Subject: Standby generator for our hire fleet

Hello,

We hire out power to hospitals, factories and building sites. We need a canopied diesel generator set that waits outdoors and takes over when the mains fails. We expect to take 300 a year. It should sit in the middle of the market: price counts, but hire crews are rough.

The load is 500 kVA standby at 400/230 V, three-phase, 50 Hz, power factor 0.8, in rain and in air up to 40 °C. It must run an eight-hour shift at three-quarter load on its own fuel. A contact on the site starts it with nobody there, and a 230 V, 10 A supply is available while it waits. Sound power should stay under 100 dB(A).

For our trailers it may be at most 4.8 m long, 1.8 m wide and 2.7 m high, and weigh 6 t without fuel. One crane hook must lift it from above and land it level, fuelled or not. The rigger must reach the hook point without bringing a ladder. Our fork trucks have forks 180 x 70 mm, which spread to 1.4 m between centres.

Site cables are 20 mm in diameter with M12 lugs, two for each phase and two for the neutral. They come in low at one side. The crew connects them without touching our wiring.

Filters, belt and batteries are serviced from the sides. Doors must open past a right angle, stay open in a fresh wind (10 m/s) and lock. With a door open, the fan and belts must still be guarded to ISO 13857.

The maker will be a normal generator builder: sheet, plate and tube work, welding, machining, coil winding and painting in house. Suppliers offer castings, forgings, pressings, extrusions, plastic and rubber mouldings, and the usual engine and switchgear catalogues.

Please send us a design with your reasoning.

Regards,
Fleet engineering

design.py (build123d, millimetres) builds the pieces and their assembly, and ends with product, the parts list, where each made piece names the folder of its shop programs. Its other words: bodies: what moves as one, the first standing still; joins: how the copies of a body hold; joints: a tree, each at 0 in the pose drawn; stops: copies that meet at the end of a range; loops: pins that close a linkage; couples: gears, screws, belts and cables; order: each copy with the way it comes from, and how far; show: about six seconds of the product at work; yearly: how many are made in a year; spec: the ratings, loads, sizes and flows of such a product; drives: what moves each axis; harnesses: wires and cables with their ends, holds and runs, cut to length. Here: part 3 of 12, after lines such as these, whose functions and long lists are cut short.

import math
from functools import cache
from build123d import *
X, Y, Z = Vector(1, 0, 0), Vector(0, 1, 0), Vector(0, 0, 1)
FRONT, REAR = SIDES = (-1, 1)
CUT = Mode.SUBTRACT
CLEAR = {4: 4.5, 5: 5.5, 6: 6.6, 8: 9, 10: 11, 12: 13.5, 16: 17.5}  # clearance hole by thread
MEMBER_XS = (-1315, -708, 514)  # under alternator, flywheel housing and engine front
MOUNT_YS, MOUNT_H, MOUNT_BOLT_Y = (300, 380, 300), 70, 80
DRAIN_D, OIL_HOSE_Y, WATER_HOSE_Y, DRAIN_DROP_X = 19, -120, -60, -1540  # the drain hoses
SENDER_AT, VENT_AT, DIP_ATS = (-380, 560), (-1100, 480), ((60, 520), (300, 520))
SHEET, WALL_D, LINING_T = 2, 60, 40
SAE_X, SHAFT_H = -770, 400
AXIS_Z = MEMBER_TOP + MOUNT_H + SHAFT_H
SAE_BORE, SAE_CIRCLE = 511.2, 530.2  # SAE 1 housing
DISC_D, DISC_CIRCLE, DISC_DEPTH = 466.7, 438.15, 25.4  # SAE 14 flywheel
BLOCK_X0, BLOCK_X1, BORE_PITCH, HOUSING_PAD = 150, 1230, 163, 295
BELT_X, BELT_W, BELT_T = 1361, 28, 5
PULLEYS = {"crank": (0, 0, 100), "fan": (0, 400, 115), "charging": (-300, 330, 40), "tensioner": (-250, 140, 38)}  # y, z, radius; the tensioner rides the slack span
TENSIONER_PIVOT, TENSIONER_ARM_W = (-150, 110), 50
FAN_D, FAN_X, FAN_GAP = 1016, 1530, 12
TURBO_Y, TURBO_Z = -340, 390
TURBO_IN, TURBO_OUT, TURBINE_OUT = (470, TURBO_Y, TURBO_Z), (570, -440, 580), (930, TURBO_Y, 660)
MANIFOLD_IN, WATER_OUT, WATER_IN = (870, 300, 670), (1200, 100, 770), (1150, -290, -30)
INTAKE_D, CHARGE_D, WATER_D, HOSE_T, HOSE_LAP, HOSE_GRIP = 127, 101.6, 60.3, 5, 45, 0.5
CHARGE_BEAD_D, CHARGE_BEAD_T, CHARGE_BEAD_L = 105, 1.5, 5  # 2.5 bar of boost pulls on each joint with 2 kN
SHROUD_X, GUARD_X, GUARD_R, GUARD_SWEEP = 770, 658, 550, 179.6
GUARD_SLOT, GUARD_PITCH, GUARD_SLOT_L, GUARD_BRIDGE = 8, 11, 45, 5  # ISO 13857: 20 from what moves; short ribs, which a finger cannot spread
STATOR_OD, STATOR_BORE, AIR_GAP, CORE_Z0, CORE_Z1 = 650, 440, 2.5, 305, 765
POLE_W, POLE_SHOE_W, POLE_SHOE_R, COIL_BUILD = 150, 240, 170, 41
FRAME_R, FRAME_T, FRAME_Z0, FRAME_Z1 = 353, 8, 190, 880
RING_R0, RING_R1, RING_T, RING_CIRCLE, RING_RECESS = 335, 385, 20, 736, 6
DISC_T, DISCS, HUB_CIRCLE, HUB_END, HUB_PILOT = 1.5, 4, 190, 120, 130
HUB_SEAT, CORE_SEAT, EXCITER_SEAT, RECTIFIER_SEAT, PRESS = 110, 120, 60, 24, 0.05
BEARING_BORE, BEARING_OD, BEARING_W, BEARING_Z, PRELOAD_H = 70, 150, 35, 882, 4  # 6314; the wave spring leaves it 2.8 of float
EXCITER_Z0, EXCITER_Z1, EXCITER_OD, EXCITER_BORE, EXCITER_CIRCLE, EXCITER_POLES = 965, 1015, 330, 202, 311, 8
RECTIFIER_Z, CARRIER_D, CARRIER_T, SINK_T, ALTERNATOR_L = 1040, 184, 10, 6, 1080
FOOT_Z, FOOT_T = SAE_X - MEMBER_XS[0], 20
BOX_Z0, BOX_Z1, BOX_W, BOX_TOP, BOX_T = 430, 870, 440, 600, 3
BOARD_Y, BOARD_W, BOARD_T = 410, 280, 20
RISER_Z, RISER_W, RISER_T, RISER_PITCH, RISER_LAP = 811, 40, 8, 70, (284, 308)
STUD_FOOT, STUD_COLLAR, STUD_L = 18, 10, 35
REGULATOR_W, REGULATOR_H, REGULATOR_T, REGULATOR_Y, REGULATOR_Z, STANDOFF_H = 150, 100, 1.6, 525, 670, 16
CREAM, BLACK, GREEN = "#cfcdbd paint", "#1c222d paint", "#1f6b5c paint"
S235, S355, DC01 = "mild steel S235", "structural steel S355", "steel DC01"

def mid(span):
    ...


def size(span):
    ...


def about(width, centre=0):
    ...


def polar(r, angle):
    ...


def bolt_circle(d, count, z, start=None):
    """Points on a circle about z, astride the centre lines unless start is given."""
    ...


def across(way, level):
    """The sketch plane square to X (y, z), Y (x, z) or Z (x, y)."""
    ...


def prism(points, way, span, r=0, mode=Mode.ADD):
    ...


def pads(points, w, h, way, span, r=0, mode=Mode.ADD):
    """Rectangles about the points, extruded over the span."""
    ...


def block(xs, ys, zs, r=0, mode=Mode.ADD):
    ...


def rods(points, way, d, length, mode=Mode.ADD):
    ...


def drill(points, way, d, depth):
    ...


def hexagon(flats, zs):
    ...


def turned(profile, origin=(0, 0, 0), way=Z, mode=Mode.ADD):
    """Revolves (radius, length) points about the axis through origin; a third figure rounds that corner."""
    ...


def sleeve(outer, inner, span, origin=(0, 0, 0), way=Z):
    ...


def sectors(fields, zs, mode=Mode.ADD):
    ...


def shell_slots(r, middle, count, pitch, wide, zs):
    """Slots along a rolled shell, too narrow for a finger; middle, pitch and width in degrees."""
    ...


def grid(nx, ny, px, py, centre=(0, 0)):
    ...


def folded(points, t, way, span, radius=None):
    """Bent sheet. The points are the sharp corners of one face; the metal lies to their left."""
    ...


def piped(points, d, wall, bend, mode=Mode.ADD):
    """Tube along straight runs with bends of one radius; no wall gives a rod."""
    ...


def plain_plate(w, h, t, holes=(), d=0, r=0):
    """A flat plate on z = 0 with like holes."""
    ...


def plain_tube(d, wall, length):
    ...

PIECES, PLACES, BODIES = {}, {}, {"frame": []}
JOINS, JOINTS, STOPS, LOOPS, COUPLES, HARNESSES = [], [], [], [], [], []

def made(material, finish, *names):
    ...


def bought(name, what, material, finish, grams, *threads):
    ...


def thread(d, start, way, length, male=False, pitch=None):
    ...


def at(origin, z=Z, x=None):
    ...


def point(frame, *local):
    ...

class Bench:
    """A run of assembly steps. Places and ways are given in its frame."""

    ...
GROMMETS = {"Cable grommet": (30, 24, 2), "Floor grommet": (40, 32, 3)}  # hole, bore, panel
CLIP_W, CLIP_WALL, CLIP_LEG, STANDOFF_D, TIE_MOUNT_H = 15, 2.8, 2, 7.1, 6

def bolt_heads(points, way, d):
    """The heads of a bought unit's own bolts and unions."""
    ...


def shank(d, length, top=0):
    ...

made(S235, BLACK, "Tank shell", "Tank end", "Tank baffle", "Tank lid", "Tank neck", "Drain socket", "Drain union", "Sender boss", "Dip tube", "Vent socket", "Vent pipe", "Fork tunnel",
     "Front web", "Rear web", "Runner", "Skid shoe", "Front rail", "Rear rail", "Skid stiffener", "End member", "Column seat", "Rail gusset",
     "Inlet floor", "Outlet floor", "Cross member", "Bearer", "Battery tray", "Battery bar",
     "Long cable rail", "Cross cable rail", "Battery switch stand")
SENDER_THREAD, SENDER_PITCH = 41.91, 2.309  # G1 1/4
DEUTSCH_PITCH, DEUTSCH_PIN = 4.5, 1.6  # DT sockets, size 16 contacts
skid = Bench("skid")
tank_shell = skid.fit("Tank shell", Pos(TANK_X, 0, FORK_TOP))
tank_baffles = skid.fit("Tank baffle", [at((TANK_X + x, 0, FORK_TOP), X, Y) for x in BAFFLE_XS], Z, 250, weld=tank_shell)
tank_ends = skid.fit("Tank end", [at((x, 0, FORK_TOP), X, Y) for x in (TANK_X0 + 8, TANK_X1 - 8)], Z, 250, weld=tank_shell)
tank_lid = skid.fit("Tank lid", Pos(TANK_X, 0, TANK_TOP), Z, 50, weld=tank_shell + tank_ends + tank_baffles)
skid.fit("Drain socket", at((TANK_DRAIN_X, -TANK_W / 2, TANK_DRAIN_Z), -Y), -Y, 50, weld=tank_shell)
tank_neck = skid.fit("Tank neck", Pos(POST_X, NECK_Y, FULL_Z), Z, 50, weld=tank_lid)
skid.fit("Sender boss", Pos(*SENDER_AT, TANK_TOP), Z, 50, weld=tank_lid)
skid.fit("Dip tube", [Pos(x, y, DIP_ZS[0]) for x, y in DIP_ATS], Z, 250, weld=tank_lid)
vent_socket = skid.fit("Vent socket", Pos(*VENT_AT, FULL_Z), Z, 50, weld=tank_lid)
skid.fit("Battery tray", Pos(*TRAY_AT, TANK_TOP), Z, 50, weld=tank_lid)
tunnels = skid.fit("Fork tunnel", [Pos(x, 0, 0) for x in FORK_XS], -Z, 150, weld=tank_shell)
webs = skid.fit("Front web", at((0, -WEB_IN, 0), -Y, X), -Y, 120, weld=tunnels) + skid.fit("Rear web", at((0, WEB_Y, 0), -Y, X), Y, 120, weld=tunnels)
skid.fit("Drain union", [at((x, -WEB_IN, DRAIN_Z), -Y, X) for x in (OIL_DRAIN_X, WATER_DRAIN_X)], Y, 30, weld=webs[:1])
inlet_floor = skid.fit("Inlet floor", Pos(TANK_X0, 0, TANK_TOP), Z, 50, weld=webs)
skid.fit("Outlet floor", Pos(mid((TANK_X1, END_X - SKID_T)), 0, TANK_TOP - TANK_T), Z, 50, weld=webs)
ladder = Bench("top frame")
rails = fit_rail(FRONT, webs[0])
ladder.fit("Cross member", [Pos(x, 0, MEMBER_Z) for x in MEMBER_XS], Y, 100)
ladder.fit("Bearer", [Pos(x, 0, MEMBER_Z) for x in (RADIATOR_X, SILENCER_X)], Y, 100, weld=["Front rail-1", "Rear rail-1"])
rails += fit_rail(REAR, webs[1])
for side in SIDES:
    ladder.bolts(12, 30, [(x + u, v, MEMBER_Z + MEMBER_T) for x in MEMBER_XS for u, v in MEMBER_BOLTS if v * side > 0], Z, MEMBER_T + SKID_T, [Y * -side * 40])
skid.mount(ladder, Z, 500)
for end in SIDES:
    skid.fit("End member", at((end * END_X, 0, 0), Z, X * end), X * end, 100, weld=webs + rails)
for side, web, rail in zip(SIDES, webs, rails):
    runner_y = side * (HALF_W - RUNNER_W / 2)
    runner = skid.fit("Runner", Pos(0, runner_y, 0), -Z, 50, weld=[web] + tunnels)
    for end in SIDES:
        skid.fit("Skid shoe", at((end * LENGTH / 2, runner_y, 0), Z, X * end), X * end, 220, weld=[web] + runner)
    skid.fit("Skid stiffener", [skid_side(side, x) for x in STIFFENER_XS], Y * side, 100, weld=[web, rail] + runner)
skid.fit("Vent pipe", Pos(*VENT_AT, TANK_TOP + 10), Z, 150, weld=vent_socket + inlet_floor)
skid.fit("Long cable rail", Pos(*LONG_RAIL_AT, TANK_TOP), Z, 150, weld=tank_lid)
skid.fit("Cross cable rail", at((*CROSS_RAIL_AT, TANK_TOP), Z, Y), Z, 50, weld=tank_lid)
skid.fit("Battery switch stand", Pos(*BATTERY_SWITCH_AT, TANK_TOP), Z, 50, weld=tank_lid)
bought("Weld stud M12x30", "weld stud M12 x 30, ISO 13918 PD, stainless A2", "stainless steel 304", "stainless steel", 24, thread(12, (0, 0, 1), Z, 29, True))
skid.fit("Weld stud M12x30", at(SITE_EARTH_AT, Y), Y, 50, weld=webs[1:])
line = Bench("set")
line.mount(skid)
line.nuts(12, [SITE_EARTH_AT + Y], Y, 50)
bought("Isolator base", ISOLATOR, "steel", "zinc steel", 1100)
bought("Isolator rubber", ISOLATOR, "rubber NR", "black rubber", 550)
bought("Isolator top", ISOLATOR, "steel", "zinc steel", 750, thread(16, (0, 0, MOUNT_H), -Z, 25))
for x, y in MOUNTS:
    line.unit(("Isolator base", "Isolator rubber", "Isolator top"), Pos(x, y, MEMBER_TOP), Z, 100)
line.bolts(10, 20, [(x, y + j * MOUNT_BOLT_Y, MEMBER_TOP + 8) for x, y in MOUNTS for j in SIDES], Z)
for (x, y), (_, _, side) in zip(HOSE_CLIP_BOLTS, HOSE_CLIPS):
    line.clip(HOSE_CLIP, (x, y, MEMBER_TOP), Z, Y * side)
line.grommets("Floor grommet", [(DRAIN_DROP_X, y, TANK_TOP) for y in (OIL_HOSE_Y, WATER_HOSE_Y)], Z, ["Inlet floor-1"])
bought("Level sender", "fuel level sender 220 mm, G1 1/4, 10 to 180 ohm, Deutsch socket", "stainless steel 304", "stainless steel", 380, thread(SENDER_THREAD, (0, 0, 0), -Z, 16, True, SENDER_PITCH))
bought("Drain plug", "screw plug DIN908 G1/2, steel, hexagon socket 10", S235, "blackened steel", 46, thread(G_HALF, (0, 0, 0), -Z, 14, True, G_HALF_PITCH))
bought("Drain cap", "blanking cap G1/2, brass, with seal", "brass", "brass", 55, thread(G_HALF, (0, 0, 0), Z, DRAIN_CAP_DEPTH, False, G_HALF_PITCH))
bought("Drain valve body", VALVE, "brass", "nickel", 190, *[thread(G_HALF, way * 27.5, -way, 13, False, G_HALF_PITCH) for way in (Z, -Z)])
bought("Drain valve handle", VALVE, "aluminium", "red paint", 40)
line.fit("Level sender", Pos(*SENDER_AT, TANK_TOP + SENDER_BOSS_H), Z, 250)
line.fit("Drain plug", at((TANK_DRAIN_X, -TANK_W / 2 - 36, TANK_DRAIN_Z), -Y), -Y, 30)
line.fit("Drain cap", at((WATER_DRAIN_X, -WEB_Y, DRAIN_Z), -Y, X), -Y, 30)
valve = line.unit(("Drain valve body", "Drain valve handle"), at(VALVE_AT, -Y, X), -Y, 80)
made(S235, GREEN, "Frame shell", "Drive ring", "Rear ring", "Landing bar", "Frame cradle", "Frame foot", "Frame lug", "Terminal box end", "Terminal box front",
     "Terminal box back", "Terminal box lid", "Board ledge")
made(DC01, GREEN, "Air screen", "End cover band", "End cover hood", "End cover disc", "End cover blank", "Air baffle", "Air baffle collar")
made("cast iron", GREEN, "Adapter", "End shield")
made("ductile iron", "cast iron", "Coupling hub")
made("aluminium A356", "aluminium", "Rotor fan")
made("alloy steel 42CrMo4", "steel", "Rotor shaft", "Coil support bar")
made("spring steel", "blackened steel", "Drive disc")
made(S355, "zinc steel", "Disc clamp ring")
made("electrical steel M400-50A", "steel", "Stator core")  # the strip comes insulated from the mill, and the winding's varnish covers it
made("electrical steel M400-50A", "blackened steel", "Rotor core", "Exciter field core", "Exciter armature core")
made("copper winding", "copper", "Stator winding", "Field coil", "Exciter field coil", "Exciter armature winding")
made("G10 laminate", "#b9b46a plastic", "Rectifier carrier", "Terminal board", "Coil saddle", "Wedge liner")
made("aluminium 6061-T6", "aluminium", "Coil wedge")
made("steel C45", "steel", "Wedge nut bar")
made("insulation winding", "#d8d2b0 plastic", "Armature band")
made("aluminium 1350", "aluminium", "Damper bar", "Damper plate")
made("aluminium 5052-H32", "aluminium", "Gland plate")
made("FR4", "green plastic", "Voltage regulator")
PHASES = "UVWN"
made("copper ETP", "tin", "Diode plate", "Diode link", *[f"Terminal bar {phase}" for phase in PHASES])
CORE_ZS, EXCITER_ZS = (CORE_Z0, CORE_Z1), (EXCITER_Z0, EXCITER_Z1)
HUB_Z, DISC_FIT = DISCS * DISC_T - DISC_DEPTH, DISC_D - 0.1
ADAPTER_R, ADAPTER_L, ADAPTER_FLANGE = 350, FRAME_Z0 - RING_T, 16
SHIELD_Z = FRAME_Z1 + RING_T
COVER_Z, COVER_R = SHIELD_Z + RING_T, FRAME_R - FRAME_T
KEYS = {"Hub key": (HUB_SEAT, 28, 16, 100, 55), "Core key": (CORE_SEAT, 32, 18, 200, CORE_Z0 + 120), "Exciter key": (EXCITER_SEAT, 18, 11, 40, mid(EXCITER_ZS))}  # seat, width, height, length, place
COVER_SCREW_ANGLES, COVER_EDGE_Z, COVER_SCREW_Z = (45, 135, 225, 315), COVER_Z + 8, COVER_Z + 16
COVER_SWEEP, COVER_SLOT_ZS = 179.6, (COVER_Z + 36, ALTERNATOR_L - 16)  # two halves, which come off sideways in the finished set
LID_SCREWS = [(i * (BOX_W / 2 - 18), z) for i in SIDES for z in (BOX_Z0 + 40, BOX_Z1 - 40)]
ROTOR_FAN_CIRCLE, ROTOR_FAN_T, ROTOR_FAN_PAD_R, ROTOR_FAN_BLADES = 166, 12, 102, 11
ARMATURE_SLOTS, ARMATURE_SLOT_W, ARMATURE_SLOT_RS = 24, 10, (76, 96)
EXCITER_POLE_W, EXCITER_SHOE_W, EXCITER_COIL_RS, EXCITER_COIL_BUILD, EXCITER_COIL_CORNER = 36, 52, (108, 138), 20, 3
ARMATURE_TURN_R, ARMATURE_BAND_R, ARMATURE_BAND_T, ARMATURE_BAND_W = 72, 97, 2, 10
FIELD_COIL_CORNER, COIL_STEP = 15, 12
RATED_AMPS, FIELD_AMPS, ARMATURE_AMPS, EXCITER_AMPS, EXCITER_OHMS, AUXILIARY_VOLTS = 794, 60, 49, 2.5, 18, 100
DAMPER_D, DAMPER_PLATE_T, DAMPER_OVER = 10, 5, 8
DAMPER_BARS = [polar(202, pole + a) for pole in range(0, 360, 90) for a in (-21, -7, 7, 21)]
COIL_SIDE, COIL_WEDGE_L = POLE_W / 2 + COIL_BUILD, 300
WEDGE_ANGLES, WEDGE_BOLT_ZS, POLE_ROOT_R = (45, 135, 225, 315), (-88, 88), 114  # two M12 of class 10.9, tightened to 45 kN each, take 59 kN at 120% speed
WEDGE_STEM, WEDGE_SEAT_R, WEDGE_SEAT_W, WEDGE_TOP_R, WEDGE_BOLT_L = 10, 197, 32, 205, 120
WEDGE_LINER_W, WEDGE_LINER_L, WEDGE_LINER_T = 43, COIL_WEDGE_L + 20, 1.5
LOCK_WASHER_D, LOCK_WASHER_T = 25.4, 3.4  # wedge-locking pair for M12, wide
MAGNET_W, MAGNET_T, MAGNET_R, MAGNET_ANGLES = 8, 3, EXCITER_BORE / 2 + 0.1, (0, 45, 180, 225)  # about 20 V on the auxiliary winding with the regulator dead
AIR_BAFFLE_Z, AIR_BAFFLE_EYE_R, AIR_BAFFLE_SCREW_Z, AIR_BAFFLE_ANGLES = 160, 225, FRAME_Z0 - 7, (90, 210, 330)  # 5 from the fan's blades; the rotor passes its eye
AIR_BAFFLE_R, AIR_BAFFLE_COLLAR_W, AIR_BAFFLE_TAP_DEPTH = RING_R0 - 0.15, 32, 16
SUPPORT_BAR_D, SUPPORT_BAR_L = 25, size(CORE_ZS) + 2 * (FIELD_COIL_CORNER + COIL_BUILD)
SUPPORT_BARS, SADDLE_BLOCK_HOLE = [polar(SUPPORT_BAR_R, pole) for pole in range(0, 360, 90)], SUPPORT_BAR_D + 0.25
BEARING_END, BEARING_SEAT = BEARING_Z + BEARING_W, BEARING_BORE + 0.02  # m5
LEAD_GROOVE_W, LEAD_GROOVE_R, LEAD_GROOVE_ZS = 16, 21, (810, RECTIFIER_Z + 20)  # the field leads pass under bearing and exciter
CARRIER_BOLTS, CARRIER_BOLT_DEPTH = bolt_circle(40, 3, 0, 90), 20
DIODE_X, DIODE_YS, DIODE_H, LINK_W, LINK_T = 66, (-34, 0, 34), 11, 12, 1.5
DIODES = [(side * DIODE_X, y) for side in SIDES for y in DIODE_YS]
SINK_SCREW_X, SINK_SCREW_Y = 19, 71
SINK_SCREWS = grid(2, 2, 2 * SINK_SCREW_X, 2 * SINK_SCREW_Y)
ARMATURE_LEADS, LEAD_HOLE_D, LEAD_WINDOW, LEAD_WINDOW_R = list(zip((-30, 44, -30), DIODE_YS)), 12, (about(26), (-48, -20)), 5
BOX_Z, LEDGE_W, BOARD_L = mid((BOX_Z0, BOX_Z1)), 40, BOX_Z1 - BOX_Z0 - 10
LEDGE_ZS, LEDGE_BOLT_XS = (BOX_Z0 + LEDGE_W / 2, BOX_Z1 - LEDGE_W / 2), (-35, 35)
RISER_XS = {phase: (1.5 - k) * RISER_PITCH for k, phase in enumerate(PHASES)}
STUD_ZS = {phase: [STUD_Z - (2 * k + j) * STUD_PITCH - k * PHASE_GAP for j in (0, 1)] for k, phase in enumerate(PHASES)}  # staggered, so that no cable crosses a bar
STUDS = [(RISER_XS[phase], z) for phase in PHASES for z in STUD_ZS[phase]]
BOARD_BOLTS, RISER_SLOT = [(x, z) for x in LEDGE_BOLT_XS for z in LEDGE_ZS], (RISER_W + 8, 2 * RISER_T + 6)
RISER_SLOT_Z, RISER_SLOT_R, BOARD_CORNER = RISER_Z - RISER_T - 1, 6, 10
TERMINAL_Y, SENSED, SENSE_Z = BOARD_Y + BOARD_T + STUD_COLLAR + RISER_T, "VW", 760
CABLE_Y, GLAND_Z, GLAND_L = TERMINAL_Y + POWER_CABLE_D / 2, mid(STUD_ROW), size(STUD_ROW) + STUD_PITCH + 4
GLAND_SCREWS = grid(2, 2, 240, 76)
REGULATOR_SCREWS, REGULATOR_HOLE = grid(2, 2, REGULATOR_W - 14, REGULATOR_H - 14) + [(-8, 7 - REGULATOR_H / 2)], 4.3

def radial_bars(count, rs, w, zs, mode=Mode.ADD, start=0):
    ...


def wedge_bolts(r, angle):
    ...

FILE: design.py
def make_exciter_armature_winding():
    with BuildPart() as winding:
        radial_bars(ARMATURE_SLOTS, ARMATURE_SLOT_RS, ARMATURE_SLOT_W, (EXCITER_Z0 - 5, EXCITER_Z1 + 5))
        for z, way in zip(EXCITER_ZS, (-Z, Z)):
            turned([(ARMATURE_TURN_R, 5), (ARMATURE_BAND_R, 5), (ARMATURE_BAND_R, 21, 5), (ARMATURE_TURN_R, 21, 5)], (0, 0, z), way)
    return winding.part


def make_armature_band():
    return plain_tube(2 * (ARMATURE_BAND_R + ARMATURE_BAND_T), ARMATURE_BAND_T, ARMATURE_BAND_W)  # resin-glass tape round the end turns


def make_rectifier_carrier():
    with BuildPart() as carrier:
        sleeve(CARRIER_D, RECTIFIER_SEAT, (0, CARRIER_T))
        drill(CARRIER_BOLTS + DIODES, Z, CLEAR[6], CARRIER_T)
        drill(SINK_SCREWS, Z, 5, CARRIER_T)  # tapped M5
        drill(ARMATURE_LEADS, Z, LEAD_HOLE_D, CARRIER_T)
        block(*LEAD_WINDOW, (0, CARRIER_T), LEAD_WINDOW_R, CUT)
    return carrier.part


def make_diode_plate():
    with BuildPart() as plate:  # heat sink and one pole of the rectifier
        sectors([(53, CARRIER_D / 2 - 2, -84, 84, 4)], (0, SINK_T))
        drill([(DIODE_X, y) for y in DIODE_YS], Z, 6, SINK_T)  # tapped M6
        drill([(x, y) for x, y in SINK_SCREWS if x > 0], Z, CLEAR[5], SINK_T)
    return plate.part


def make_rotating_diode():
    with BuildPart() as diode:
        hexagon(17, (0, 4))
        turned([(0, 4), (7, 4), (7, DIODE_H - 2), (4, DIODE_H), (2, DIODE_H), (2, DIODE_H + 4), (0, DIODE_H + 4)])
        shank(6, 11)
    return diode.part


def make_diode_link():
    return plain_plate(2 * DIODE_X + LINK_W, LINK_W, LINK_T, [(side * DIODE_X, 0) for side in SIDES], 4.2, 3)


def make_varistor():
    with BuildPart() as varistor:  # its two tabs bridge the diode plates
        for side in SIDES:
            block((side * 8, side * (SINK_SCREW_X + 6)), about(11), (0, 1), 2)
        block(about(24), about(24), (1, 11), 3)
        drill([(side * SINK_SCREW_X, 0) for side in SIDES], Z, CLEAR[5], 1)
    return varistor.part


def cover_half(middle):
    sectors([(COVER_R, COVER_R + SHEET, *about(COVER_SWEEP, middle))], (COVER_EDGE_Z, ALTERNATOR_L - SHEET))
    for a in COVER_SCREW_ANGLES:
        drill([(0, 0, COVER_SCREW_Z)], Vector(polar(1, a)), CLEAR[6], 360)


def make_end_cover_band():
    with BuildPart() as band:
        cover_half(-90)
        shell_slots(COVER_R, -90, 70, 2.5, 1.8, COVER_SLOT_ZS)  # air inlet
    return band.part


def make_end_cover_hood():
    with BuildPart() as hood:  # closed above against drips
        cover_half(90)
        for middle in (12, 168):
            shell_slots(COVER_R, middle, 8, 2.5, 1.8, COVER_SLOT_ZS)
    return hood.part


def make_end_cover_blank():
    with BuildPart() as disc:  # the upper half, closed against spray
        rods([(0, 0, 0)], Z, 2 * (COVER_R + SHEET), SHEET)
        block(about(2 * FRAME_R), (-FRAME_R, 0.5), (0, SHEET), mode=CUT)
    return disc.part


def make_end_cover_disc():
    with BuildPart() as disc:  # the lower half takes in air
        add(make_end_cover_blank())
        sectors([(r, r + 9, a + 2, a + 43) for r in range(200, 320, 15) for a in range(0, 180, 45)], (0, SHEET), CUT)
    return disc.part


BOX_FOOT = math.sqrt(FRAME_R**2 - (BOX_W / 2 - BOX_T) ** 2)


def make_terminal_box_end():
    with BuildPart() as end:
        block(about(BOX_W), (BOX_FOOT - 1, BOX_TOP), about(BOX_T))
        drill([(0, 0, -5)], Z, 2 * FRAME_R, 10)
    return end.part


@cache
def terminal_box_side():
    zs = (BOX_Z0, BOX_Z1)
    with BuildPart() as side:
        folded([(0, BOX_FOOT), (0, BOX_TOP), (-32, BOX_TOP)], BOX_T, Z, about(size(zs)))
        drill([(x - BOX_W / 2, BOX_TOP, z - mid(zs)) for x, z in LID_SCREWS if x > 0], -Y, 6, BOX_T)  # tapped M6
    return side.part


def make_terminal_box_back():
    with BuildPart() as side:
        add(terminal_box_side())
        drill([(0, REGULATOR_Y + v, BOX_Z - REGULATOR_Z + u) for u, v in REGULATOR_SCREWS], -X, STANDOFF_D, BOX_T)
    return side.part


def make_terminal_box_front():
    with BuildPart() as side:
        add(terminal_box_side())
        pads([(CABLE_Y, GLAND_Z - BOX_Z)], 50, GLAND_L, X, (-BOX_T, 0), 15, CUT)  # all phases leave the steel through one opening
        drill([(0, CABLE_Y + v, GLAND_Z - BOX_Z + u) for u, v in GLAND_SCREWS], -X, 6, BOX_T)  # tapped M6
    return side.part


def make_gland_plate():
    with BuildPart() as plate:
        add(plain_plate(GLAND_L + 20, 96, SHEET, GLAND_SCREWS, CLEAR[6], 5))
        drill([(z - GLAND_Z, 0) for _, z in STUDS], Z, GROMMETS["Cable grommet"][0], SHEET)
    return plate.part


def make_voltage_regulator():
    return plain_plate(REGULATOR_W, REGULATOR_H, REGULATOR_T, REGULATOR_SCREWS, REGULATOR_HOLE)


def make_terminal_box_lid():
    return plain_plate(BOX_W + 6, BOX_Z1 - BOX_Z0 + 12, SHEET, [(x, z - mid((BOX_Z0, BOX_Z1))) for x, z in LID_SCREWS], CLEAR[6], 5)


def make_board_ledge():
    return plain_plate(110, LEDGE_W, 8, [(x, 0) for x in LEDGE_BOLT_XS], 8)  # tapped M8


def on_board(points):
    return [(x, BOX_Z - z) for x, z in points]


def make_terminal_board():
    with BuildPart() as board:
        add(plain_plate(BOARD_W, BOARD_L, BOARD_T, on_board(BOARD_BOLTS), CLEAR[8], BOARD_CORNER))
        drill(on_board(STUDS), Z, 12, BOARD_T)  # tapped M12
        pads(on_board((x, RISER_SLOT_Z) for x in RISER_XS.values()), *RISER_SLOT, Z, (0, BOARD_T), RISER_SLOT_R, CUT)
    return board.part


def make_terminal_stud():
    with BuildPart() as stud:  # bar and lug are clamped on its collar, so that the board takes no contact pressure
        hexagon(24, (0, STUD_COLLAR))
        shank(12, STUD_FOOT, STUD_COLLAR + STUD_L)
    return stud.part


def make_terminal_bar(phase):
    with BuildPart() as bar:  # rises from the winding and lies on its two studs
        folded([(RISER_LAP[0], RISER_Z), (TERMINAL_Y, RISER_Z), (TERMINAL_Y, STUD_ZS[phase][-1] - 19)][::-1], RISER_T, X, about(RISER_W))
        drill([(0, TERMINAL_Y, z) for z in STUD_ZS[phase]], -Y, CLEAR[12], RISER_T)
        if phase in SENSED:
            drill([(0, TERMINAL_Y, SENSE_Z)], -Y, 5, RISER_T)  # tapped M5
    return bar.part


ALTERNATOR = at((SAE_X, 0, AXIS_Z), -X, -Y)
HOME = Location()
stator = Bench("stator", ALTERNATOR)
shell = stator.fit("Frame shell", HOME)
landing_bars = stator.fit("Landing bar", [Rot(0, 0, a) for a in range(0, 360, 60)], -Z, 620, weld=shell)

stator.fit("Drive ring", Pos(0, 0, ADAPTER_L), -Z, 50, weld=shell)
stator.fit("Rear ring", Pos(0, 0, FRAME_Z1), Z, 50, weld=shell)
cradles = stator.fit("Frame cradle", [Pos(0, 0, z) for z in about(180, FOOT_Z)], -Y, 250, weld=shell)
stator.fit("Frame foot", [at((side * MOUNT_YS[0], -SHAFT_H, FOOT_Z), Y, X * side) for side in SIDES], -Y, 50, weld=cradles)
stator.fit("Frame lug", [Rot(0, 0, a) * at((0, FRAME_R, 420), -X, Z) for a in (-50, 50)], Y, 100, weld=shell)
box_ends = stator.fit("Terminal box end", [Pos(0, 0, z) for z in (BOX_Z0 - BOX_T / 2, BOX_Z1 + BOX_T / 2)], Y, 100, weld=shell)
for end, z in zip(box_ends, LEDGE_ZS):
    stator.fit("Board ledge", at((0, BOARD_Y - 8, z), Y, X), Y, 250, weld=[end])
stator.fit("Terminal box front", Pos(BOX_W / 2, 0, BOX_Z), X, 60, weld=box_ends)
box_back = stator.fit("Terminal box back", at((-BOX_W / 2, 0, BOX_Z), -Z, -X), -X, 60, weld=box_ends)
REGULATOR = at((-BOX_W / 2, REGULATOR_Y, REGULATOR_Z), X, -Z)
stator.standard(f"Standoff M4x{STANDOFF_H}", f"STANDOFF M4x{STANDOFF_H}", [point(REGULATOR, p) for p in REGULATOR_SCREWS], X, 20, "zinc steel", press=box_back)
wound_core = Bench("wound stator core", ALTERNATOR)
stator_core = wound_core.fit("Stator core", HOME, weld=landing_bars)  # pressed in, then stitched to the bars
stator_winding = wound_core.fit("Stator winding", HOME, in_place="wound", glue=stator_core)
stator.mount(wound_core, -Z, 750)
bench = Bench("air baffle", ALTERNATOR)
air_baffle = bench.fit("Air baffle", Pos(0, 0, AIR_BAFFLE_Z))
bench.fit("Air baffle collar", Pos(0, 0, AIR_BAFFLE_Z + SHEET), Z, 20, weld=air_baffle)
stator.mount(bench, -Z, 60)
for a in AIR_BAFFLE_ANGLES:
    stator.bolts(6, 12, [(*polar(AIR_BAFFLE_R - SHEET - 0.05, a), AIR_BAFFLE_SCREW_Z)], Vector(polar(-1, a)), via=[Vector(polar(-150, a)), -Z * 60])
board = Bench("terminal board", ALTERNATOR)
board.fit("Terminal board", at((0, BOARD_Y, BOX_Z), Y, X))
bought("Terminal stud", f"collar stud M12 x {STUD_FOOT} / M12 x {STUD_L}, hexagon 24, class 8.8, zinc plated", "steel, class 8.8", "zinc steel", 78,
       thread(12, (0, 0, 0), -Z, STUD_FOOT, True), thread(12, (0, 0, STUD_COLLAR), Z, STUD_L, True))
terminal_studs = dict(zip(STUDS, board.fit("Terminal stud", [at((x, BOARD_Y + BOARD_T, z), Y) for x, z in STUDS], Y, 25)))
stator.mount(board, Y, 250)
stator.bolts(8, 30, [(x, BOARD_Y + BOARD_T, z) for x, z in BOARD_BOLTS], Y)
terminal_bars = {phase: stator.fit(f"Terminal bar {phase}", Pos(x, 0, 0), Y, 330, solder=stator_winding)[0] for phase, x in RISER_XS.items()}  # silver-brazed

rotor = Bench("rotor", ALTERNATOR)
shaft = rotor.fit("Rotor shaft", HOME)


def fit_key(bench, key):
    seat, w, h, length, z = KEYS[key]
    bought(key, f"parallel key DIN 6885 A {w} x {h} x {length}", "steel C45", "steel", round(0.0074 * w * h * length))
    return bench.fit(key, at((0, seat / 2 - 0.6 * h, z), Y, Z), Y, 20)


def coil_tail(tail, angle, hand):
    """An end of the coil on the pole at this angle, led out toward the pole before (hand -1) or after (1)."""
    return Vector(tail.X, hand * tail.Y, tail.Z).rotate(Axis.Z, angle)


def link_coils(bench, name, coils, angles, tails, kind, amps):
    """Joins coils that are wound alike in series, finish to finish and start to start in turn, so that north and south poles alternate.
    The supply goes to the starts of the first and the last."""
    for k in range(1, len(coils)):
        end = "finish" if k % 2 else "start"
        a, b = coil_tail(tails[end], angles[k - 1], 1), coil_tail(tails[end], angles[k], -1)
        bench.lead(f"{name} {k}, {end} to {end}", kind, amps, bench.end(coils[k - 1], "solder", a, b - a), bench.end(coils[k], "solder", b, a - b), name=f"{name} {k}")


fit_key(rotor, "Core key")
cage = Bench("rotor core and damper cage", ALTERNATOR)
rotor_core = cage.fit("Rotor core", HOME, press=shaft)
WEDGE_SPOTS = [Pos(0, 0, mid(CORE_ZS)) * Rot(0, 0, a) for a in WEDGE_ANGLES]
cage.fit("Wedge nut bar", WEDGE_SPOTS, Z, 480)
damper_plates = cage.fit("Damper plate", Pos(0, 0, CORE_Z0 - DAMPER_PLATE_T), -Z, 20) + cage.fit("Damper plate", Pos(0, 0, CORE_Z1), Z, 20)
cage.fit("Damper bar", [Pos(x, y, CORE_Z0 - DAMPER_OVER) for x, y in DAMPER_BARS], Z, 500, weld=damper_plates)  # TIG
support_bars = cage.fit("Coil support bar", [Pos(x, y, mid(CORE_ZS) - SUPPORT_BAR_L / 2) for x, y in SUPPORT_BARS], Z, 600, glue=rotor_core)
rotor.mount(cage, Z, 800)
POLE_ANGLES = (-90, 0, 90, 180)  # in the order of their series connection
field_coils = [rotor.fit("Field coil", at((0, 0, mid(CORE_ZS)), Vector(polar(1, a)), Z), in_place="wound", glue=rotor_core)[0] for a in POLE_ANGLES]
for a, coil in zip(POLE_ANGLES, field_coils):
    pole = Pos(0, 0, mid(CORE_ZS)) * Rot(0, 0, a)
    for way in (-Z, Z):
        rotor.fit("Coil saddle", pole * at(way * SUPPORT_BAR_L / 2, -way, X), way, 60, glue=[coil, support_bars[a // 90]])
    rotor.fit("Wedge liner", [pole * at((POLE_SHOE_R - WEDGE_LINER_W / 2, side * COIL_SIDE, 0), Y * side, X) for side in SIDES], Z, 450, glue=[coil])
rotor.fit("Coil wedge", WEDGE_SPOTS, Z, 450)
bought("Wedge bolt", f"hex flange bolt M12 x {WEDGE_BOLT_L}, class 10.9, zinc flake, with captive wedge-locking washer pair", "steel, class 10.9", "zinc steel", 133,
       thread(12, (0, 0, -LOCK_WASHER_T), -Z, WEDGE_BOLT_L - LOCK_WASHER_T, True))
for a in WEDGE_ANGLES:
    rotor.fit("Wedge bolt", [at(p, polar(1, a)) for p in wedge_bolts(WEDGE_SEAT_R + LOCK_WASHER_T, a)], Vector(polar(1, a)), WEDGE_BOLT_L + 20)
FIELD_WIRE, FIELD_TAIL_Z = "10 mm2 silicone", CORE_Z1 + FIELD_COIL_CORNER + COIL_BUILD + 3.3
FIELD_TAILS = {"start": Vector(105, 50, FIELD_TAIL_Z), "finish": Vector(135, 58, FIELD_TAIL_Z)}  # a coil starts at the pole's root and finishes toward its shoe
link_coils(rotor, "Pole link", field_coils, POLE_ANGLES, FIELD_TAILS, FIELD_WIRE + " white", FIELD_AMPS)
fit_key(rotor, "Hub key")
coupling = Bench("hub and fan", ALTERNATOR)
hub = coupling.fit("Coupling hub", HOME, press=shaft)
coupling.fit("Rotor fan", HOME, Z, 100)
coupling.bolts(10, 30, bolt_circle(ROTOR_FAN_CIRCLE, 6, HUB_END + ROTOR_FAN_T, 0), Z)
rotor.mount(coupling, -Z, 200)
discs = [rotor.fit("Drive disc", Pos(0, 0, HUB_Z - (k + 1) * DISC_T), -Z, 40)[0] for k in range(DISCS)]
rotor.fit("Disc clamp ring", Pos(0, 0, -DISC_DEPTH - 10), -Z, 40)
rotor.bolts(16, 40, bolt_circle(HUB_CIRCLE, 8, -DISC_DEPTH - 10), -Z)
BEARING = "deep groove ball bearing 6314 sealed, 70 x 150 x 35, 111 kN"
bought("Bearing outer ring", BEARING, "bearing steel 100Cr6", "ground steel", 1300)
bought("Bearing inner ring", BEARING, "bearing steel 100Cr6", "ground steel", 1200)
bearing = rotor.unit(("Bearing inner ring", "Bearing outer ring"), Pos(0, 0, BEARING_Z), Z, 200)
JOINS.append([bearing[0], shaft[0], "press"])
bought("Bearing circlip", "shaft circlip DIN 471 70 x 2.5, groove 67 x 2.65", "spring steel", "blackened spring steel", 22)
PIECES["Bearing circlip"]["flexible"] = True
rotor.fit("Bearing circlip", Pos(0, 0, BEARING_END) * Rot(0, 0, 180), Z, 150, snap=shaft)
turning = [name for name in rotor.held if name != bearing[1]]

alternator = Bench("alternator", ALTERNATOR)
alternator.mount(stator)
alternator.mount(rotor, -Z, 950)
bought("Wave spring", "wave spring washer for bearing 6314, 149 x 132 x 1.2, four waves, free height 8, 450 N", "spring steel", "bright steel", 30)
alternator.fit("Wave spring", Pos(0, 0, BEARING_END), Z, 150)
end_shield = alternator.fit("End shield", HOME, Z, 220)
alternator.bolts(12, 40, bolt_circle(RING_CIRCLE, 8, COVER_Z), Z)
alternator.fit("Adapter", HOME, -Z, 260)
alternator.bolts(12, 40, bolt_circle(RING_CIRCLE, 12, ADAPTER_L - RING_T), -Z)
turning += fit_key(alternator, "Exciter key")
armature = Bench("exciter armature", ALTERNATOR)
armature_core = armature.fit("Exciter armature core", HOME, press=shaft)
armature_winding = armature.fit("Exciter armature winding", HOME, in_place="wound", glue=armature_core)
armature.fit("Armature band", [at(Z * z + way * 6, way) for z, way in zip(EXCITER_ZS, (-Z, Z))], in_place="wound", glue=armature_winding)
alternator.mount(armature, Z, 150)
field = Bench("exciter field", ALTERNATOR)
field_core = field.fit("Exciter field core", HOME)
EXCITER_ANGLES = [135 + 360 * k / EXCITER_POLES for k in range(EXCITER_POLES)]
exciter_coils = field.fit("Exciter field coil", [at((0, 0, mid(EXCITER_ZS)), Vector(polar(1, a)), Z) for a in EXCITER_ANGLES], in_place="wound", glue=field_core)
EXCITER_WIRE = "1.5 mm2 silicone 600 V"
EXCITER_TAILS = {end: Vector(r, 10, EXCITER_Z1 + EXCITER_COIL_CORNER + EXCITER_COIL_BUILD + 1.5) for end, r in zip(("start", "finish"), about(18, mid(EXCITER_COIL_RS)))}
link_coils(field, "Exciter link", exciter_coils, EXCITER_ANGLES, EXCITER_TAILS, EXCITER_WIRE + " white", EXCITER_AMPS)
bought("Pole magnet", "block magnet 50 x 8 x 3, NdFeB N35UH for 180 C, magnetised through its thickness, nickel plated", "NdFeB", "nickel", 9)
for a in MAGNET_ANGLES:  # each with the polarity of its pole's coil
    field.fit("Pole magnet", at((*polar(MAGNET_R, a), mid(EXCITER_ZS)), polar(1, a), Z), Z, 80, glue=field_core)
alternator.mount(field, Z, 150)
alternator.standard("Cap screw M6x60", "ISO4762 M6x60", bolt_circle(EXCITER_CIRCLE, 4, EXCITER_Z1), Z, 65, "zinc steel")

bought("Varistor", "metal-oxide varistor block 420 V 400 J with two tabs", "epoxy", "blue plastic", 18)
rectifier = Bench("rectifier", ALTERNATOR * Pos(0, 0, RECTIFIER_Z))
SINK_TOP = CARRIER_T + SINK_T
rectifier.fit("Rectifier carrier", HOME)
diode_plates = rectifier.fit("Diode plate", [at((0, 0, CARRIER_T), Z, X * side) for side in SIDES], Z, 20)
rectifier.fit("Varistor", Pos(0, SINK_SCREW_Y, SINK_TOP), Z, 20)
rectifier.screws(5, 16, [(x, y, SINK_TOP + (y > 0)) for x, y in SINK_SCREWS], Z)
diodes = []
for side, piece, stud in zip(SIDES, ("Reverse diode", "Forward diode"), ("anode", "cathode")):
    bought(piece, f"stud diode 70 A 1200 V, M6, {stud} on the stud", "copper", "nickel", 17, thread(6, (0, 0, 0), -Z, 11, True))
    diodes.append(rectifier.fit(piece, [Pos(side * DIODE_X, y, SINK_TOP) for y in DIODE_YS], Z, 20))
alternator.mount(rectifier, Z, 50)
alternator.frame = rectifier.frame
turning += armature.held + rectifier.held + alternator.screws(6, 25, [(x, y, CARRIER_T) for x, y, _ in CARRIER_BOLTS], Z)
for phase, (x, y), *pair in zip(PHASES, ARMATURE_LEADS, *diodes):
    link = alternator.fit("Diode link", Pos(0, y, SINK_TOP + DIODE_H), Z, 20, solder=pair)
    turning += link
    spoke, level = Vector(x, y).normalized(), Z * (EXCITER_Z1 + 9 - RECTIFIER_Z)
    alternator.lead(f"Exciter phase {phase}", "6 mm2 silicone white", ARMATURE_AMPS, alternator.end("Exciter armature winding-1", "solder", spoke * ARMATURE_TURN_R + level, -spoke, after=armature_winding[0]),
                    alternator.end(link[0], "solder", (x, y, SINK_TOP + DIODE_H), -Z))
alternator.frame = ALTERNATOR
for side, plate, pole, colour in zip(SIDES, diode_plates, "-+", ("black", "red")):
    k, lane = min(side, 0), Vector(side * LEAD_GROOVE_W / 4, -LEAD_GROOVE_R - 3.5)
    tail, screw, over = coil_tail(FIELD_TAILS["start"], POLE_ANGLES[k], -side), Vector(side * SINK_SCREW_X, -SINK_SCREW_Y), Vector(lane.X, -62, FIELD_TAIL_Z + 6 - 4 * side)
    bands = {f"band{n}": alternator.hold(lane + Z * z, Z, by="tape", on=shaft[0], after=field_coils[-1]) for n, z in enumerate((BEARING_Z - 12, EXCITER_Z0 - 20, RECTIFIER_Z - 12))}  # glass tape over the open groove
    alternator.harness(f"Main field {pole}", {"start": alternator.end(field_coils[k], "solder", tail, (over.X - tail.X, over.Y - 18 - tail.Y, 0)),
                                              "plate": alternator.end(plate, "ring M5", screw + Z * (RECTIFIER_Z + SINK_TOP), lane - screw, Z)},
                       [alternator.run("start", over, *bands, "plate", dressed=True)], [(f"Main field {pole}", "start.1", "plate.1", f"{FIELD_WIRE} {colour}", FIELD_AMPS)], holds=bands)

ties = {ref: alternator.tie(box_back[0], (BOX_T - BOX_W / 2, y, z), X, Z, 6, [Z * (850 - z), X * 30, Y * 300]) for ref, y, z in (("J2", 330, 690), ("J3", 365, 770), ("J1", 400, 790))}
regulator = alternator.fit("Voltage regulator", REGULATOR * Pos(0, 0, STANDOFF_H), X, 30, [Y * 150])[0]
for u, v in REGULATOR_SCREWS:
    alternator.standard("Pan screw M4x8", "ISO7045 M4x8", [point(REGULATOR, u, v, STANDOFF_H + REGULATOR_T)], X, 50, via=[Y * 150])
auxiliary = Vector(polar(1, 106))
alternator.harness("Auxiliary leads", {"J1": {"board": regulator, "ref": "J1"}, "winding": alternator.end(stator_winding[0], "solder", auxiliary * 286 + Z * (CORE_Z1 + 77), auxiliary, Z, pitch=4)},
                   [alternator.run("J1", "tie", "winding", cover="sleeve")], [(f"AUX{k}", f"J1.{k}", f"winding.{k}", EXCITER_WIRE + " white", 2) for k in (1, 2)], holds={"tie": ties["J1"]})
tails = {"first": (0, -1), "last": (-1, 1)}
alternator.harness("Exciter leads", {"J3": {"board": regulator, "ref": "J3"}}
                   | {name: alternator.end(exciter_coils[k], "solder", coil_tail(EXCITER_TAILS["start"], EXCITER_ANGLES[k], hand), polar(1, 112)) for name, (k, hand) in tails.items()},
                   [alternator.run("J3", "tie", (*polar(350, 110), 842), (*polar(290, 112), SHIELD_Z), "core", cover="sleeve"), *[alternator.run("core", name) for name in tails]],
                   [("F+", "J3.1", "first.1", EXCITER_WIRE + " red", EXCITER_AMPS), ("F-", "J3.2", "last.1", EXCITER_WIRE + " black", EXCITER_AMPS)],
                   holds={"tie": ties["J3"], "core": alternator.hold((*polar(EXCITER_OD / 2 + 3.5, 112), EXCITER_Z1 - 6), Z, by="glue", on=field_core[0])})
alternator.harness("Sensing leads", {"J2": {"board": regulator, "ref": "J2"}} | {phase: alternator.end(terminal_bars[phase], "ring M5", (RISER_XS[phase], TERMINAL_Y, SENSE_Z), Z - X * k, Y) for k, phase in zip((0.3, 0), SENSED)},
                   [alternator.run("J2", "tie", "corner", "board", cover="sleeve"), *[alternator.run("board", phase) for phase in SENSED]],
                   [(phase, f"J2.{k + 1}", f"{phase}.1", f"{EXCITER_WIRE} {colour}", 0.1) for k, (phase, colour) in enumerate(zip(SENSED, ("black", "grey")))],
                   holds={"tie": ties["J2"], "corner": alternator.tie(box_ends[1], (-180, 420, BOX_Z1), -Z, Y, 6, [Y * 60, X * 40 - Z * 30, Y * 200]), "board": alternator.tie(box_ends[1], (-60, 470, BOX_Z1), -Z, X, 6)})
alternator.screws(5, 12, [(RISER_XS[phase], TERMINAL_Y, SENSE_Z) for phase in SENSED], Y)
for piece, disc, side in zip(("End cover band", "End cover hood"), ("End cover disc", "End cover blank"), SIDES):
    cover = Bench(piece.lower(), ALTERNATOR)
    band = cover.fit(piece, HOME)
    cover.fit(disc, at((0, 0, ALTERNATOR_L - SHEET), Z, X * side), Z, 30, weld=band)
    alternator.mount(cover, Z, 5, via=[Y * side * 400])  # over the heads of the end shield's bolts
for a in COVER_SCREW_ANGLES:
    alternator.bolts(6, 12, [(*polar(COVER_R + SHEET, a), COVER_SCREW_Z)], Vector(polar(1, a)))
gland_plate = alternator.fit("Gland plate", at((BOX_W / 2, CABLE_Y, GLAND_Z), X, Z), X, 20)
alternator.bolts(6, 12, [(BOX_W / 2 + SHEET, CABLE_Y + v, GLAND_Z + u) for u, v in GLAND_SCREWS], X)
alternator.grommets("Cable grommet", [(BOX_W / 2 + SHEET, CABLE_Y, z) for _, z in STUDS], X, gland_plate)


# ================================================================ Engine: origin on the crank's axis at the SAE face
DIESEL = "diesel engine, 13 litres, 6 cylinders, turbocharged, 450 kW prime and 495 kW standby at 1500 rpm, SAE 1 / 14, 24 V starter with its own magnetic switch (coil 5 A), charging alternator"
CYLINDER_XS = [x for x, _ in grid(6, 1, BORE_PITCH, 0, (675, 0))]
REAR_MOUNT_X, FRONT_MOUNT_X = (x - SAE_X for x in MEMBER_XS[1:])
PAD_BOLTS = grid(2, 2, 60, 80, (REAR_MOUNT_X, 0))
SUPPORT_BOLTS = [(side * y, -70) for side in SIDES for y in (140, 185)]
HOUSING_TOP_BOLTS = [(85, -60), (85, 60)]
RIB_XS = [x + BORE_PITCH / 2 for x in CYLINDER_XS[:-1]]
DECK, HEAD_TOP, COVER_TOP, SUMP_RAIL, JOURNAL_D = 480, 640, 800, -120, 100
GEAR_COVER_W, GEAR_COVER_H, GEAR_COVER_R, SEAL_HOUSING_D = 330, 470, 50, 190
BELT_GUARD_XS = (BLOCK_X1 + 40, GUARD_X - SAE_X - GUARD_SLOT)
BELT_GUARD_BOLTS = [Vector(BELT_GUARD_XS[0], side * y, z) for side in SIDES for y, z in ((195, 40), (120, 510))]
HOUSING_R, CRANKCASE_Y, JACKET_Y, HEAD_Y = 288, 220, 175, 165
WATER_PUMP_AT, BREATHER_OUT, DIPSTICK_TOP = Vector(1090, WATER_IN[1] + 15, 120), Vector(330, 178, 735), Vector(1135, 255, 330)
TURBO_CORE_XS, TURBINE_XS, TURBINE_R, TURBINE_ELBOW_D, BLANKET_T = (610, 690), (690, 790), 112, 140, 15
TURBINE_INLET = [(-390, 460), (-300, 420), (-200, 550), (-235, 580)]
TURBINE_ELBOW = [(TURBINE_XS[1] - 10, TURBO_Y, TURBO_Z), (TURBINE_OUT[0], TURBO_Y, TURBO_Z), Vector(TURBINE_OUT) - Z * 20]
TURBO_FEED, TURBO_DRAIN = Vector(625, -200, 320), Vector(625, -200, 245)  # oil ports on the block
FUEL_RAIL_Y, FUEL_RAIL_Z, FUEL_PUMP_XS, FUEL_PUMP_ZS = 290, 420, (180, 420), (225, 355)
SENSORS = {"speed": (Vector(95, *polar(HOUSING_R + 4, 30)), Vector(0, *polar(1, 30))), "oil pressure": (Vector(260, CRANKCASE_Y, 75), Y),
           "coolant": (Vector(WATER_OUT[0], WATER_OUT[1] + 48, 670), Y), "boost": (Vector(1000, 212, 600), Z)}
FAN_CIRCLE = 120
SUMP_TAIL, FUEL_TAILS = (160, OIL_HOSE_Y, -372), [(x - SAE_X, 390, 80) for x, _ in DIP_ATS]
LOG_Y, LOG_Z, HEAT_SHIELD_Y = -212, 565, -260  # the exhaust manifold's axis
STARTER_PLUS, STARTER_EARTH, STARTER_COIL = (400, -300, 76), (520, -288, -30), (400, -350, 46)
CHARGING_PLUS, CHARGING_LAMP = (1170, -322, 310), (1170, -278, 310)
COMPUTER_SOCKET, HEATER_AT, HEATER_THREAD, FEED_FUSE_AT = (500, 285, 0), (757, 175, 300), 33.25, (585, -220, 70)  # the heater's thread is G1
LOOM_SOCKET = Vector(1115, 232, HEAD_TOP - 18)  # for the radiator's level switch
HEATER_MOUTH, FUSE_MOUTH = (0, -58, 58), (22, 26, 14)
CLIP_BOSSES = {"sump": (370, -200, -250), "starter": (620, -226, -45), "turbo": (850, -226, 140), "pump": (990, -226, 140), "computer": (350, 226, -80), "heater": (742, 226, -80)}
HEAT_SHIELD_BOLTS = [(x, HEAT_SHIELD_Y, LOG_Z) for x in CYLINDER_XS[:3:2]]
BLOCK_TAPS = [(p, Y * -math.copysign(1, p[1])) for p in (*list(CLIP_BOSSES.values())[1:], FEED_FUSE_AT)]
bought("Engine block", DIESEL, "cast iron", GREEN, 846000, thread(HEATER_THREAD, HEATER_AT, -Y, 22, False, SENDER_PITCH), *[thread(6, p, way, 16) for p, way in BLOCK_TAPS],
       *[thread(10, (0, y, z), X, 22) for y, z, _ in bolt_circle(SAE_CIRCLE, 12, 0)],
       *[thread(16, (x, side * HOUSING_PAD, z), Y * -side, 24) for x, z in PAD_BOLTS for side in SIDES],
       *[thread(16, (BLOCK_X1, y, z), -X, 34) for y, z in SUPPORT_BOLTS], *[thread(8, p, -X, 18) for p in BELT_GUARD_BOLTS],
       *[thread(12, (x, y, HOUSING_PAD), -Z, 28) for x, y in HOUSING_TOP_BOLTS])
bought("Crankshaft", DIESEL, "steel", "steel", 245000,
       *[thread(12, (DISC_DEPTH, y, z), X, 28) for y, z, _ in bolt_circle(DISC_CIRCLE, 8, 0)])
bought("Fan hub", DIESEL, "cast iron", "black paint", 16000, *[thread(10, (FAN_X, y, PULLEYS["fan"][1] + z), -X, 24) for y, z, _ in bolt_circle(FAN_CIRCLE, 6, 0)])
for name, material, finish, grams in (("Oil sump", "steel", GREEN, 28100), ("Exhaust manifold", "cast iron", "#5a4038 paint", 52000),
                                      ("Turbo compressor", "aluminium", "aluminium", 9000), ("Starter", "steel", "black paint", 17000), ("Charging alternator", "aluminium", "aluminium", 9000),
                                      ("Oil filter", "steel", "white paint", 4000), ("Fuel filters", "steel", "white paint", 5000),
                                      ("Engine computer", "aluminium", "aluminium", 4000), ("Charging pulley", "steel", "black paint", 700), ("Tensioner pulley", "steel", "black paint", 600),
                                      ("Engine loom", "PA6", "black plastic", 1500), ("Breather hose", "rubber NBR", "black rubber", 400)):
    bought(name, DIESEL, material, finish, grams)
made(S235, "black paint", "Rear engine bracket", "Front engine support", "Front engine foot")
made("stainless steel 304", "stainless steel", "Heat shield")


def charge_bead(mouth, inward):
    """The raised rim that keeps a clamped hose from blowing off."""
    sleeve(CHARGE_BEAD_D, CHARGE_D - 2, (0, CHARGE_BEAD_L), mouth, inward)


def two_way_socket(mouth, out, row):
    """A Deutsch DT receptacle."""
    with Locations(Plane(mouth, x_dir=row, z_dir=-out)):
        Box(17, 22, 43, align=(Align.CENTER, Align.CENTER, Align.MIN))
        Box(11.4, 16.4, 15, align=(Align.CENTER, Align.CENTER, Align.MIN), mode=CUT)
    rods([mouth - out * 2 + row * u for u in about(DEUTSCH_PITCH)], -out, DEUTSCH_PIN, 14)


def flywheel_housing():
    turned([(0, 0), (HOUSING_R - 8, 0), (HOUSING_R, 20), (HOUSING_R, 135, 15), (262, BLOCK_X0), (0, BLOCK_X0)], way=X)
    pads([(REAR_MOUNT_X, 0)], 110, 140, Y, about(2 * HOUSING_PAD), 10)
    block((20, 125), about(200), (0, HOUSING_PAD), 10)


def crankcase():
    half, cooler = [(CRANKCASE_Y, SUMP_RAIL), (CRANKCASE_Y, 110), (JACKET_Y, 220), (JACKET_Y, DECK)], (380, 270)
    prism(half + [(-y, z) for y, z in half[::-1]], X, (BLOCK_X0, BLOCK_X1))
    pads([(x, 0) for x in RIB_XS], 24, 384, Z, (100, DECK - 20), 8)
    block((BLOCK_X0, BLOCK_X1), about(2 * JACKET_Y + 10), (DECK - 30, DECK))
    for side in SIDES:  # bays between the main bearings, and core plugs
        pads([(x, -20) for x in CYLINDER_XS], 124, 140, Y, (side * (CRANKCASE_Y - 12), side * CRANKCASE_Y), 22, CUT)
        drill([(x, side * JACKET_Y, 395) for x in CYLINDER_XS], Y * -side, 48, 6)
    pads([cooler], 320, 150, Y, (-205, -170), 25)  # oil cooler
    pads([cooler], 272, 102, Y, (-225, -205), 25)
    bolt_heads([(x, -205, z) for x, z in grid(5, 2, 68, 126, cooler)], -Y, 8)
    rods([TURBO_FEED, TURBO_DRAIN], Y, 44, 30)

def cylinder_head():
    block((BLOCK_X0 + 20, BLOCK_X1), about(2 * HEAD_Y), (DECK, HEAD_TOP), 15)
    pads([(210, 545)], 100, 110, X, (240, 1110), 22)  # intake manifold and its elbow
    piped([(700, 200, 530), (700, MANIFOLD_IN[1], 530), (*MANIFOLD_IN[:2], 530), MANIFOLD_IN], CHARGE_D, 0, 70)
    charge_bead(MANIFOLD_IN, -Z)
    bolt_heads([(x, 260, z) for x in CYLINDER_XS[:3] + CYLINDER_XS[-1:] for z in about(42, 545)], Y, 10)
    turned([(0, 0), (WATER_D / 2, 0), (WATER_D / 2, 60), (44, 80), (44, 150), (0, 150)], WATER_OUT, -Z)  # thermostat housing
    for x, y in ((BLOCK_X0 + 8, 0), (BLOCK_X1 - 60, -70)):  # lifting eyes
        pads([(y, 700)], 110, 220, X, (x, x + 16), 45)
        drill([(x, y, 760)], X, 50, 16)


def engine_front():
    fan_z, (idler_y, idler_z, _), cover = PULLEYS["fan"][1], PULLEYS["tensioner"], BLOCK_X1 + 45
    pads([(0, GEAR_COVER_H / 2)], GEAR_COVER_W, GEAR_COVER_H, X, (BLOCK_X1, cover), GEAR_COVER_R)
    bolt_heads([(cover, y, z) for y, z in grid(2, 5, 296, 95, (0, GEAR_COVER_H / 2))], X, 8)
    rods([(BLOCK_X1, 0, 0)], X, SEAL_HOUSING_D, 55)
    turned([(0, 0), (85, 0), (60, BELT_X - BLOCK_X1 - 8), (25, BELT_X - BLOCK_X1 - 8), (25, 210), (0, 210)], (BLOCK_X1, 0, fan_z), X)  # fan bracket and spindle
    turned([(0, 0), (40, 0), (40, 70, 6), (0, 70)], (cover, *TENSIONER_PIVOT), X)  # the tensioner's spring case and arm
    with BuildSketch(across(X, BELT_X - 32)) as arm:
        SlotCenterPoint((Vector(TENSIONER_PIVOT) + Vector(idler_y, idler_z)) / 2, TENSIONER_PIVOT, TENSIONER_ARM_W)
    extrude(arm.sketch, 24, dir=X)
    rods([(BELT_X - 8, idler_y, idler_z)], X, 17, BELT_W + 8)
    turned([(0, -14), (45, -14, 10), (52, 0), (80, 0), (80, 100, 14), (60, 105), (60, 135), (0, 135)], WATER_PUMP_AT, X)
    bolt_heads([WATER_PUMP_AT + (0, y, z) for y, z, _ in bolt_circle(136, 6, 0)], -X, 8)
    rods([WATER_IN], Z, WATER_D, 130)


def make_engine_block():
    with BuildPart() as engine:
        flywheel_housing()
        crankcase()
        cylinder_head()
        engine_front()
        for spot, way in SENSORS.values():
            rods([spot], -way, 36, 12)
            bolt_heads([spot], way, 16)
        turned([(0, 0), (SAE_BORE / 2, 0), (SAE_BORE / 2, 28), (266, 34), (266, 118), (JOURNAL_D / 2 + 0.04, 118), (JOURNAL_D / 2 + 0.04, 1300), (0, 1300)], way=X, mode=CUT)
        for spot, way, d in ((MANIFOLD_IN, -Z, CHARGE_D), (WATER_OUT, -Z, WATER_D), (WATER_IN, Z, WATER_D)):
            drill([spot], way, d - 8, 65)
        drill([(0, y, z) for y, z, _ in bolt_circle(SAE_CIRCLE, 12, 0)], X, 10, 22)
        for side in SIDES:
            drill([(x, side * HOUSING_PAD, z) for x, z in PAD_BOLTS], Y * -side, 16, 24)
        drill([(BLOCK_X1, y, z) for y, z in SUPPORT_BOLTS], -X, 16, 34)
        drill([(x, y, HOUSING_PAD) for x, y in HOUSING_TOP_BOLTS], -Z, 12, 28)
        for spot, way in BLOCK_TAPS:
            rods([spot], way, 20, 40)
            drill([spot], way, 6, 16)
        rods(BELT_GUARD_BOLTS, -X, 22, BELT_GUARD_XS[0] - BLOCK_X1)
        drill(BELT_GUARD_BOLTS, -X, 8, 18)
        drill([HEATER_AT], -Y, HEATER_THREAD, 130)
        add([rocker_cover(), injection_system()])
    return engine.part


def pulley(name, bore):
    y, z, r = PULLEYS[name]
    turned([(bore / 2, -7.9), (r + 3, -7.9), (r + 3, -0.5), (r, -0.5), (r, BELT_W + 0.5), (r + 3, BELT_W + 0.5), (r + 3, BELT_W + 5), (bore / 2, BELT_W + 5)], (BELT_X, y, z), X)


def make_crankshaft():
    r = JOURNAL_D / 2
    with BuildPart() as crank:  # with SAE 14 flywheel, ring gear, damper and pulley
        turned([(0, 64), (150, 64), (150, DISC_DEPTH), (DISC_D / 2, DISC_DEPTH), (DISC_D / 2, 13), (248, 13), (248, 85), (261, 85), (261, 105), (80, 105), (80, 117.9), (r, 117.9),
                (r, BLOCK_X1 + 55.1), (70, BLOCK_X1 + 55.1), (70, 1305), (125, 1305), (125, 1345), (70, 1345), (70, BELT_X), (0, BELT_X)], way=X)
        pulley("crank", 0)
        drill([(DISC_DEPTH, y, z) for y, z, _ in bolt_circle(DISC_CIRCLE, 8, 0)], X, 12, 28)
    return crank.part


def make_fan_hub():
    z0 = PULLEYS["fan"][1]
    with BuildPart() as hub:
        pulley("fan", 50.08)
        turned([(25.04, BELT_X), (55, BELT_X), (55, FAN_X - 45), (80, FAN_X - 30), (80, FAN_X), (25, FAN_X), (25, FAN_X + 8), (0, FAN_X + 8), (0, 1442), (25.04, 1442)], (0, 0, z0), X)
        drill([(FAN_X, y, z0 + z) for y, z, _ in bolt_circle(FAN_CIRCLE, 6, 0)], -X, 10, 24)
    return hub.part


def make_charging_pulley():
    with BuildPart() as wheel:
        pulley("charging", 22.08)
    return wheel.part


def make_tensioner_pulley():
    with BuildPart() as wheel:
        pulley("tensioner", 17.08)
    return wheel.part
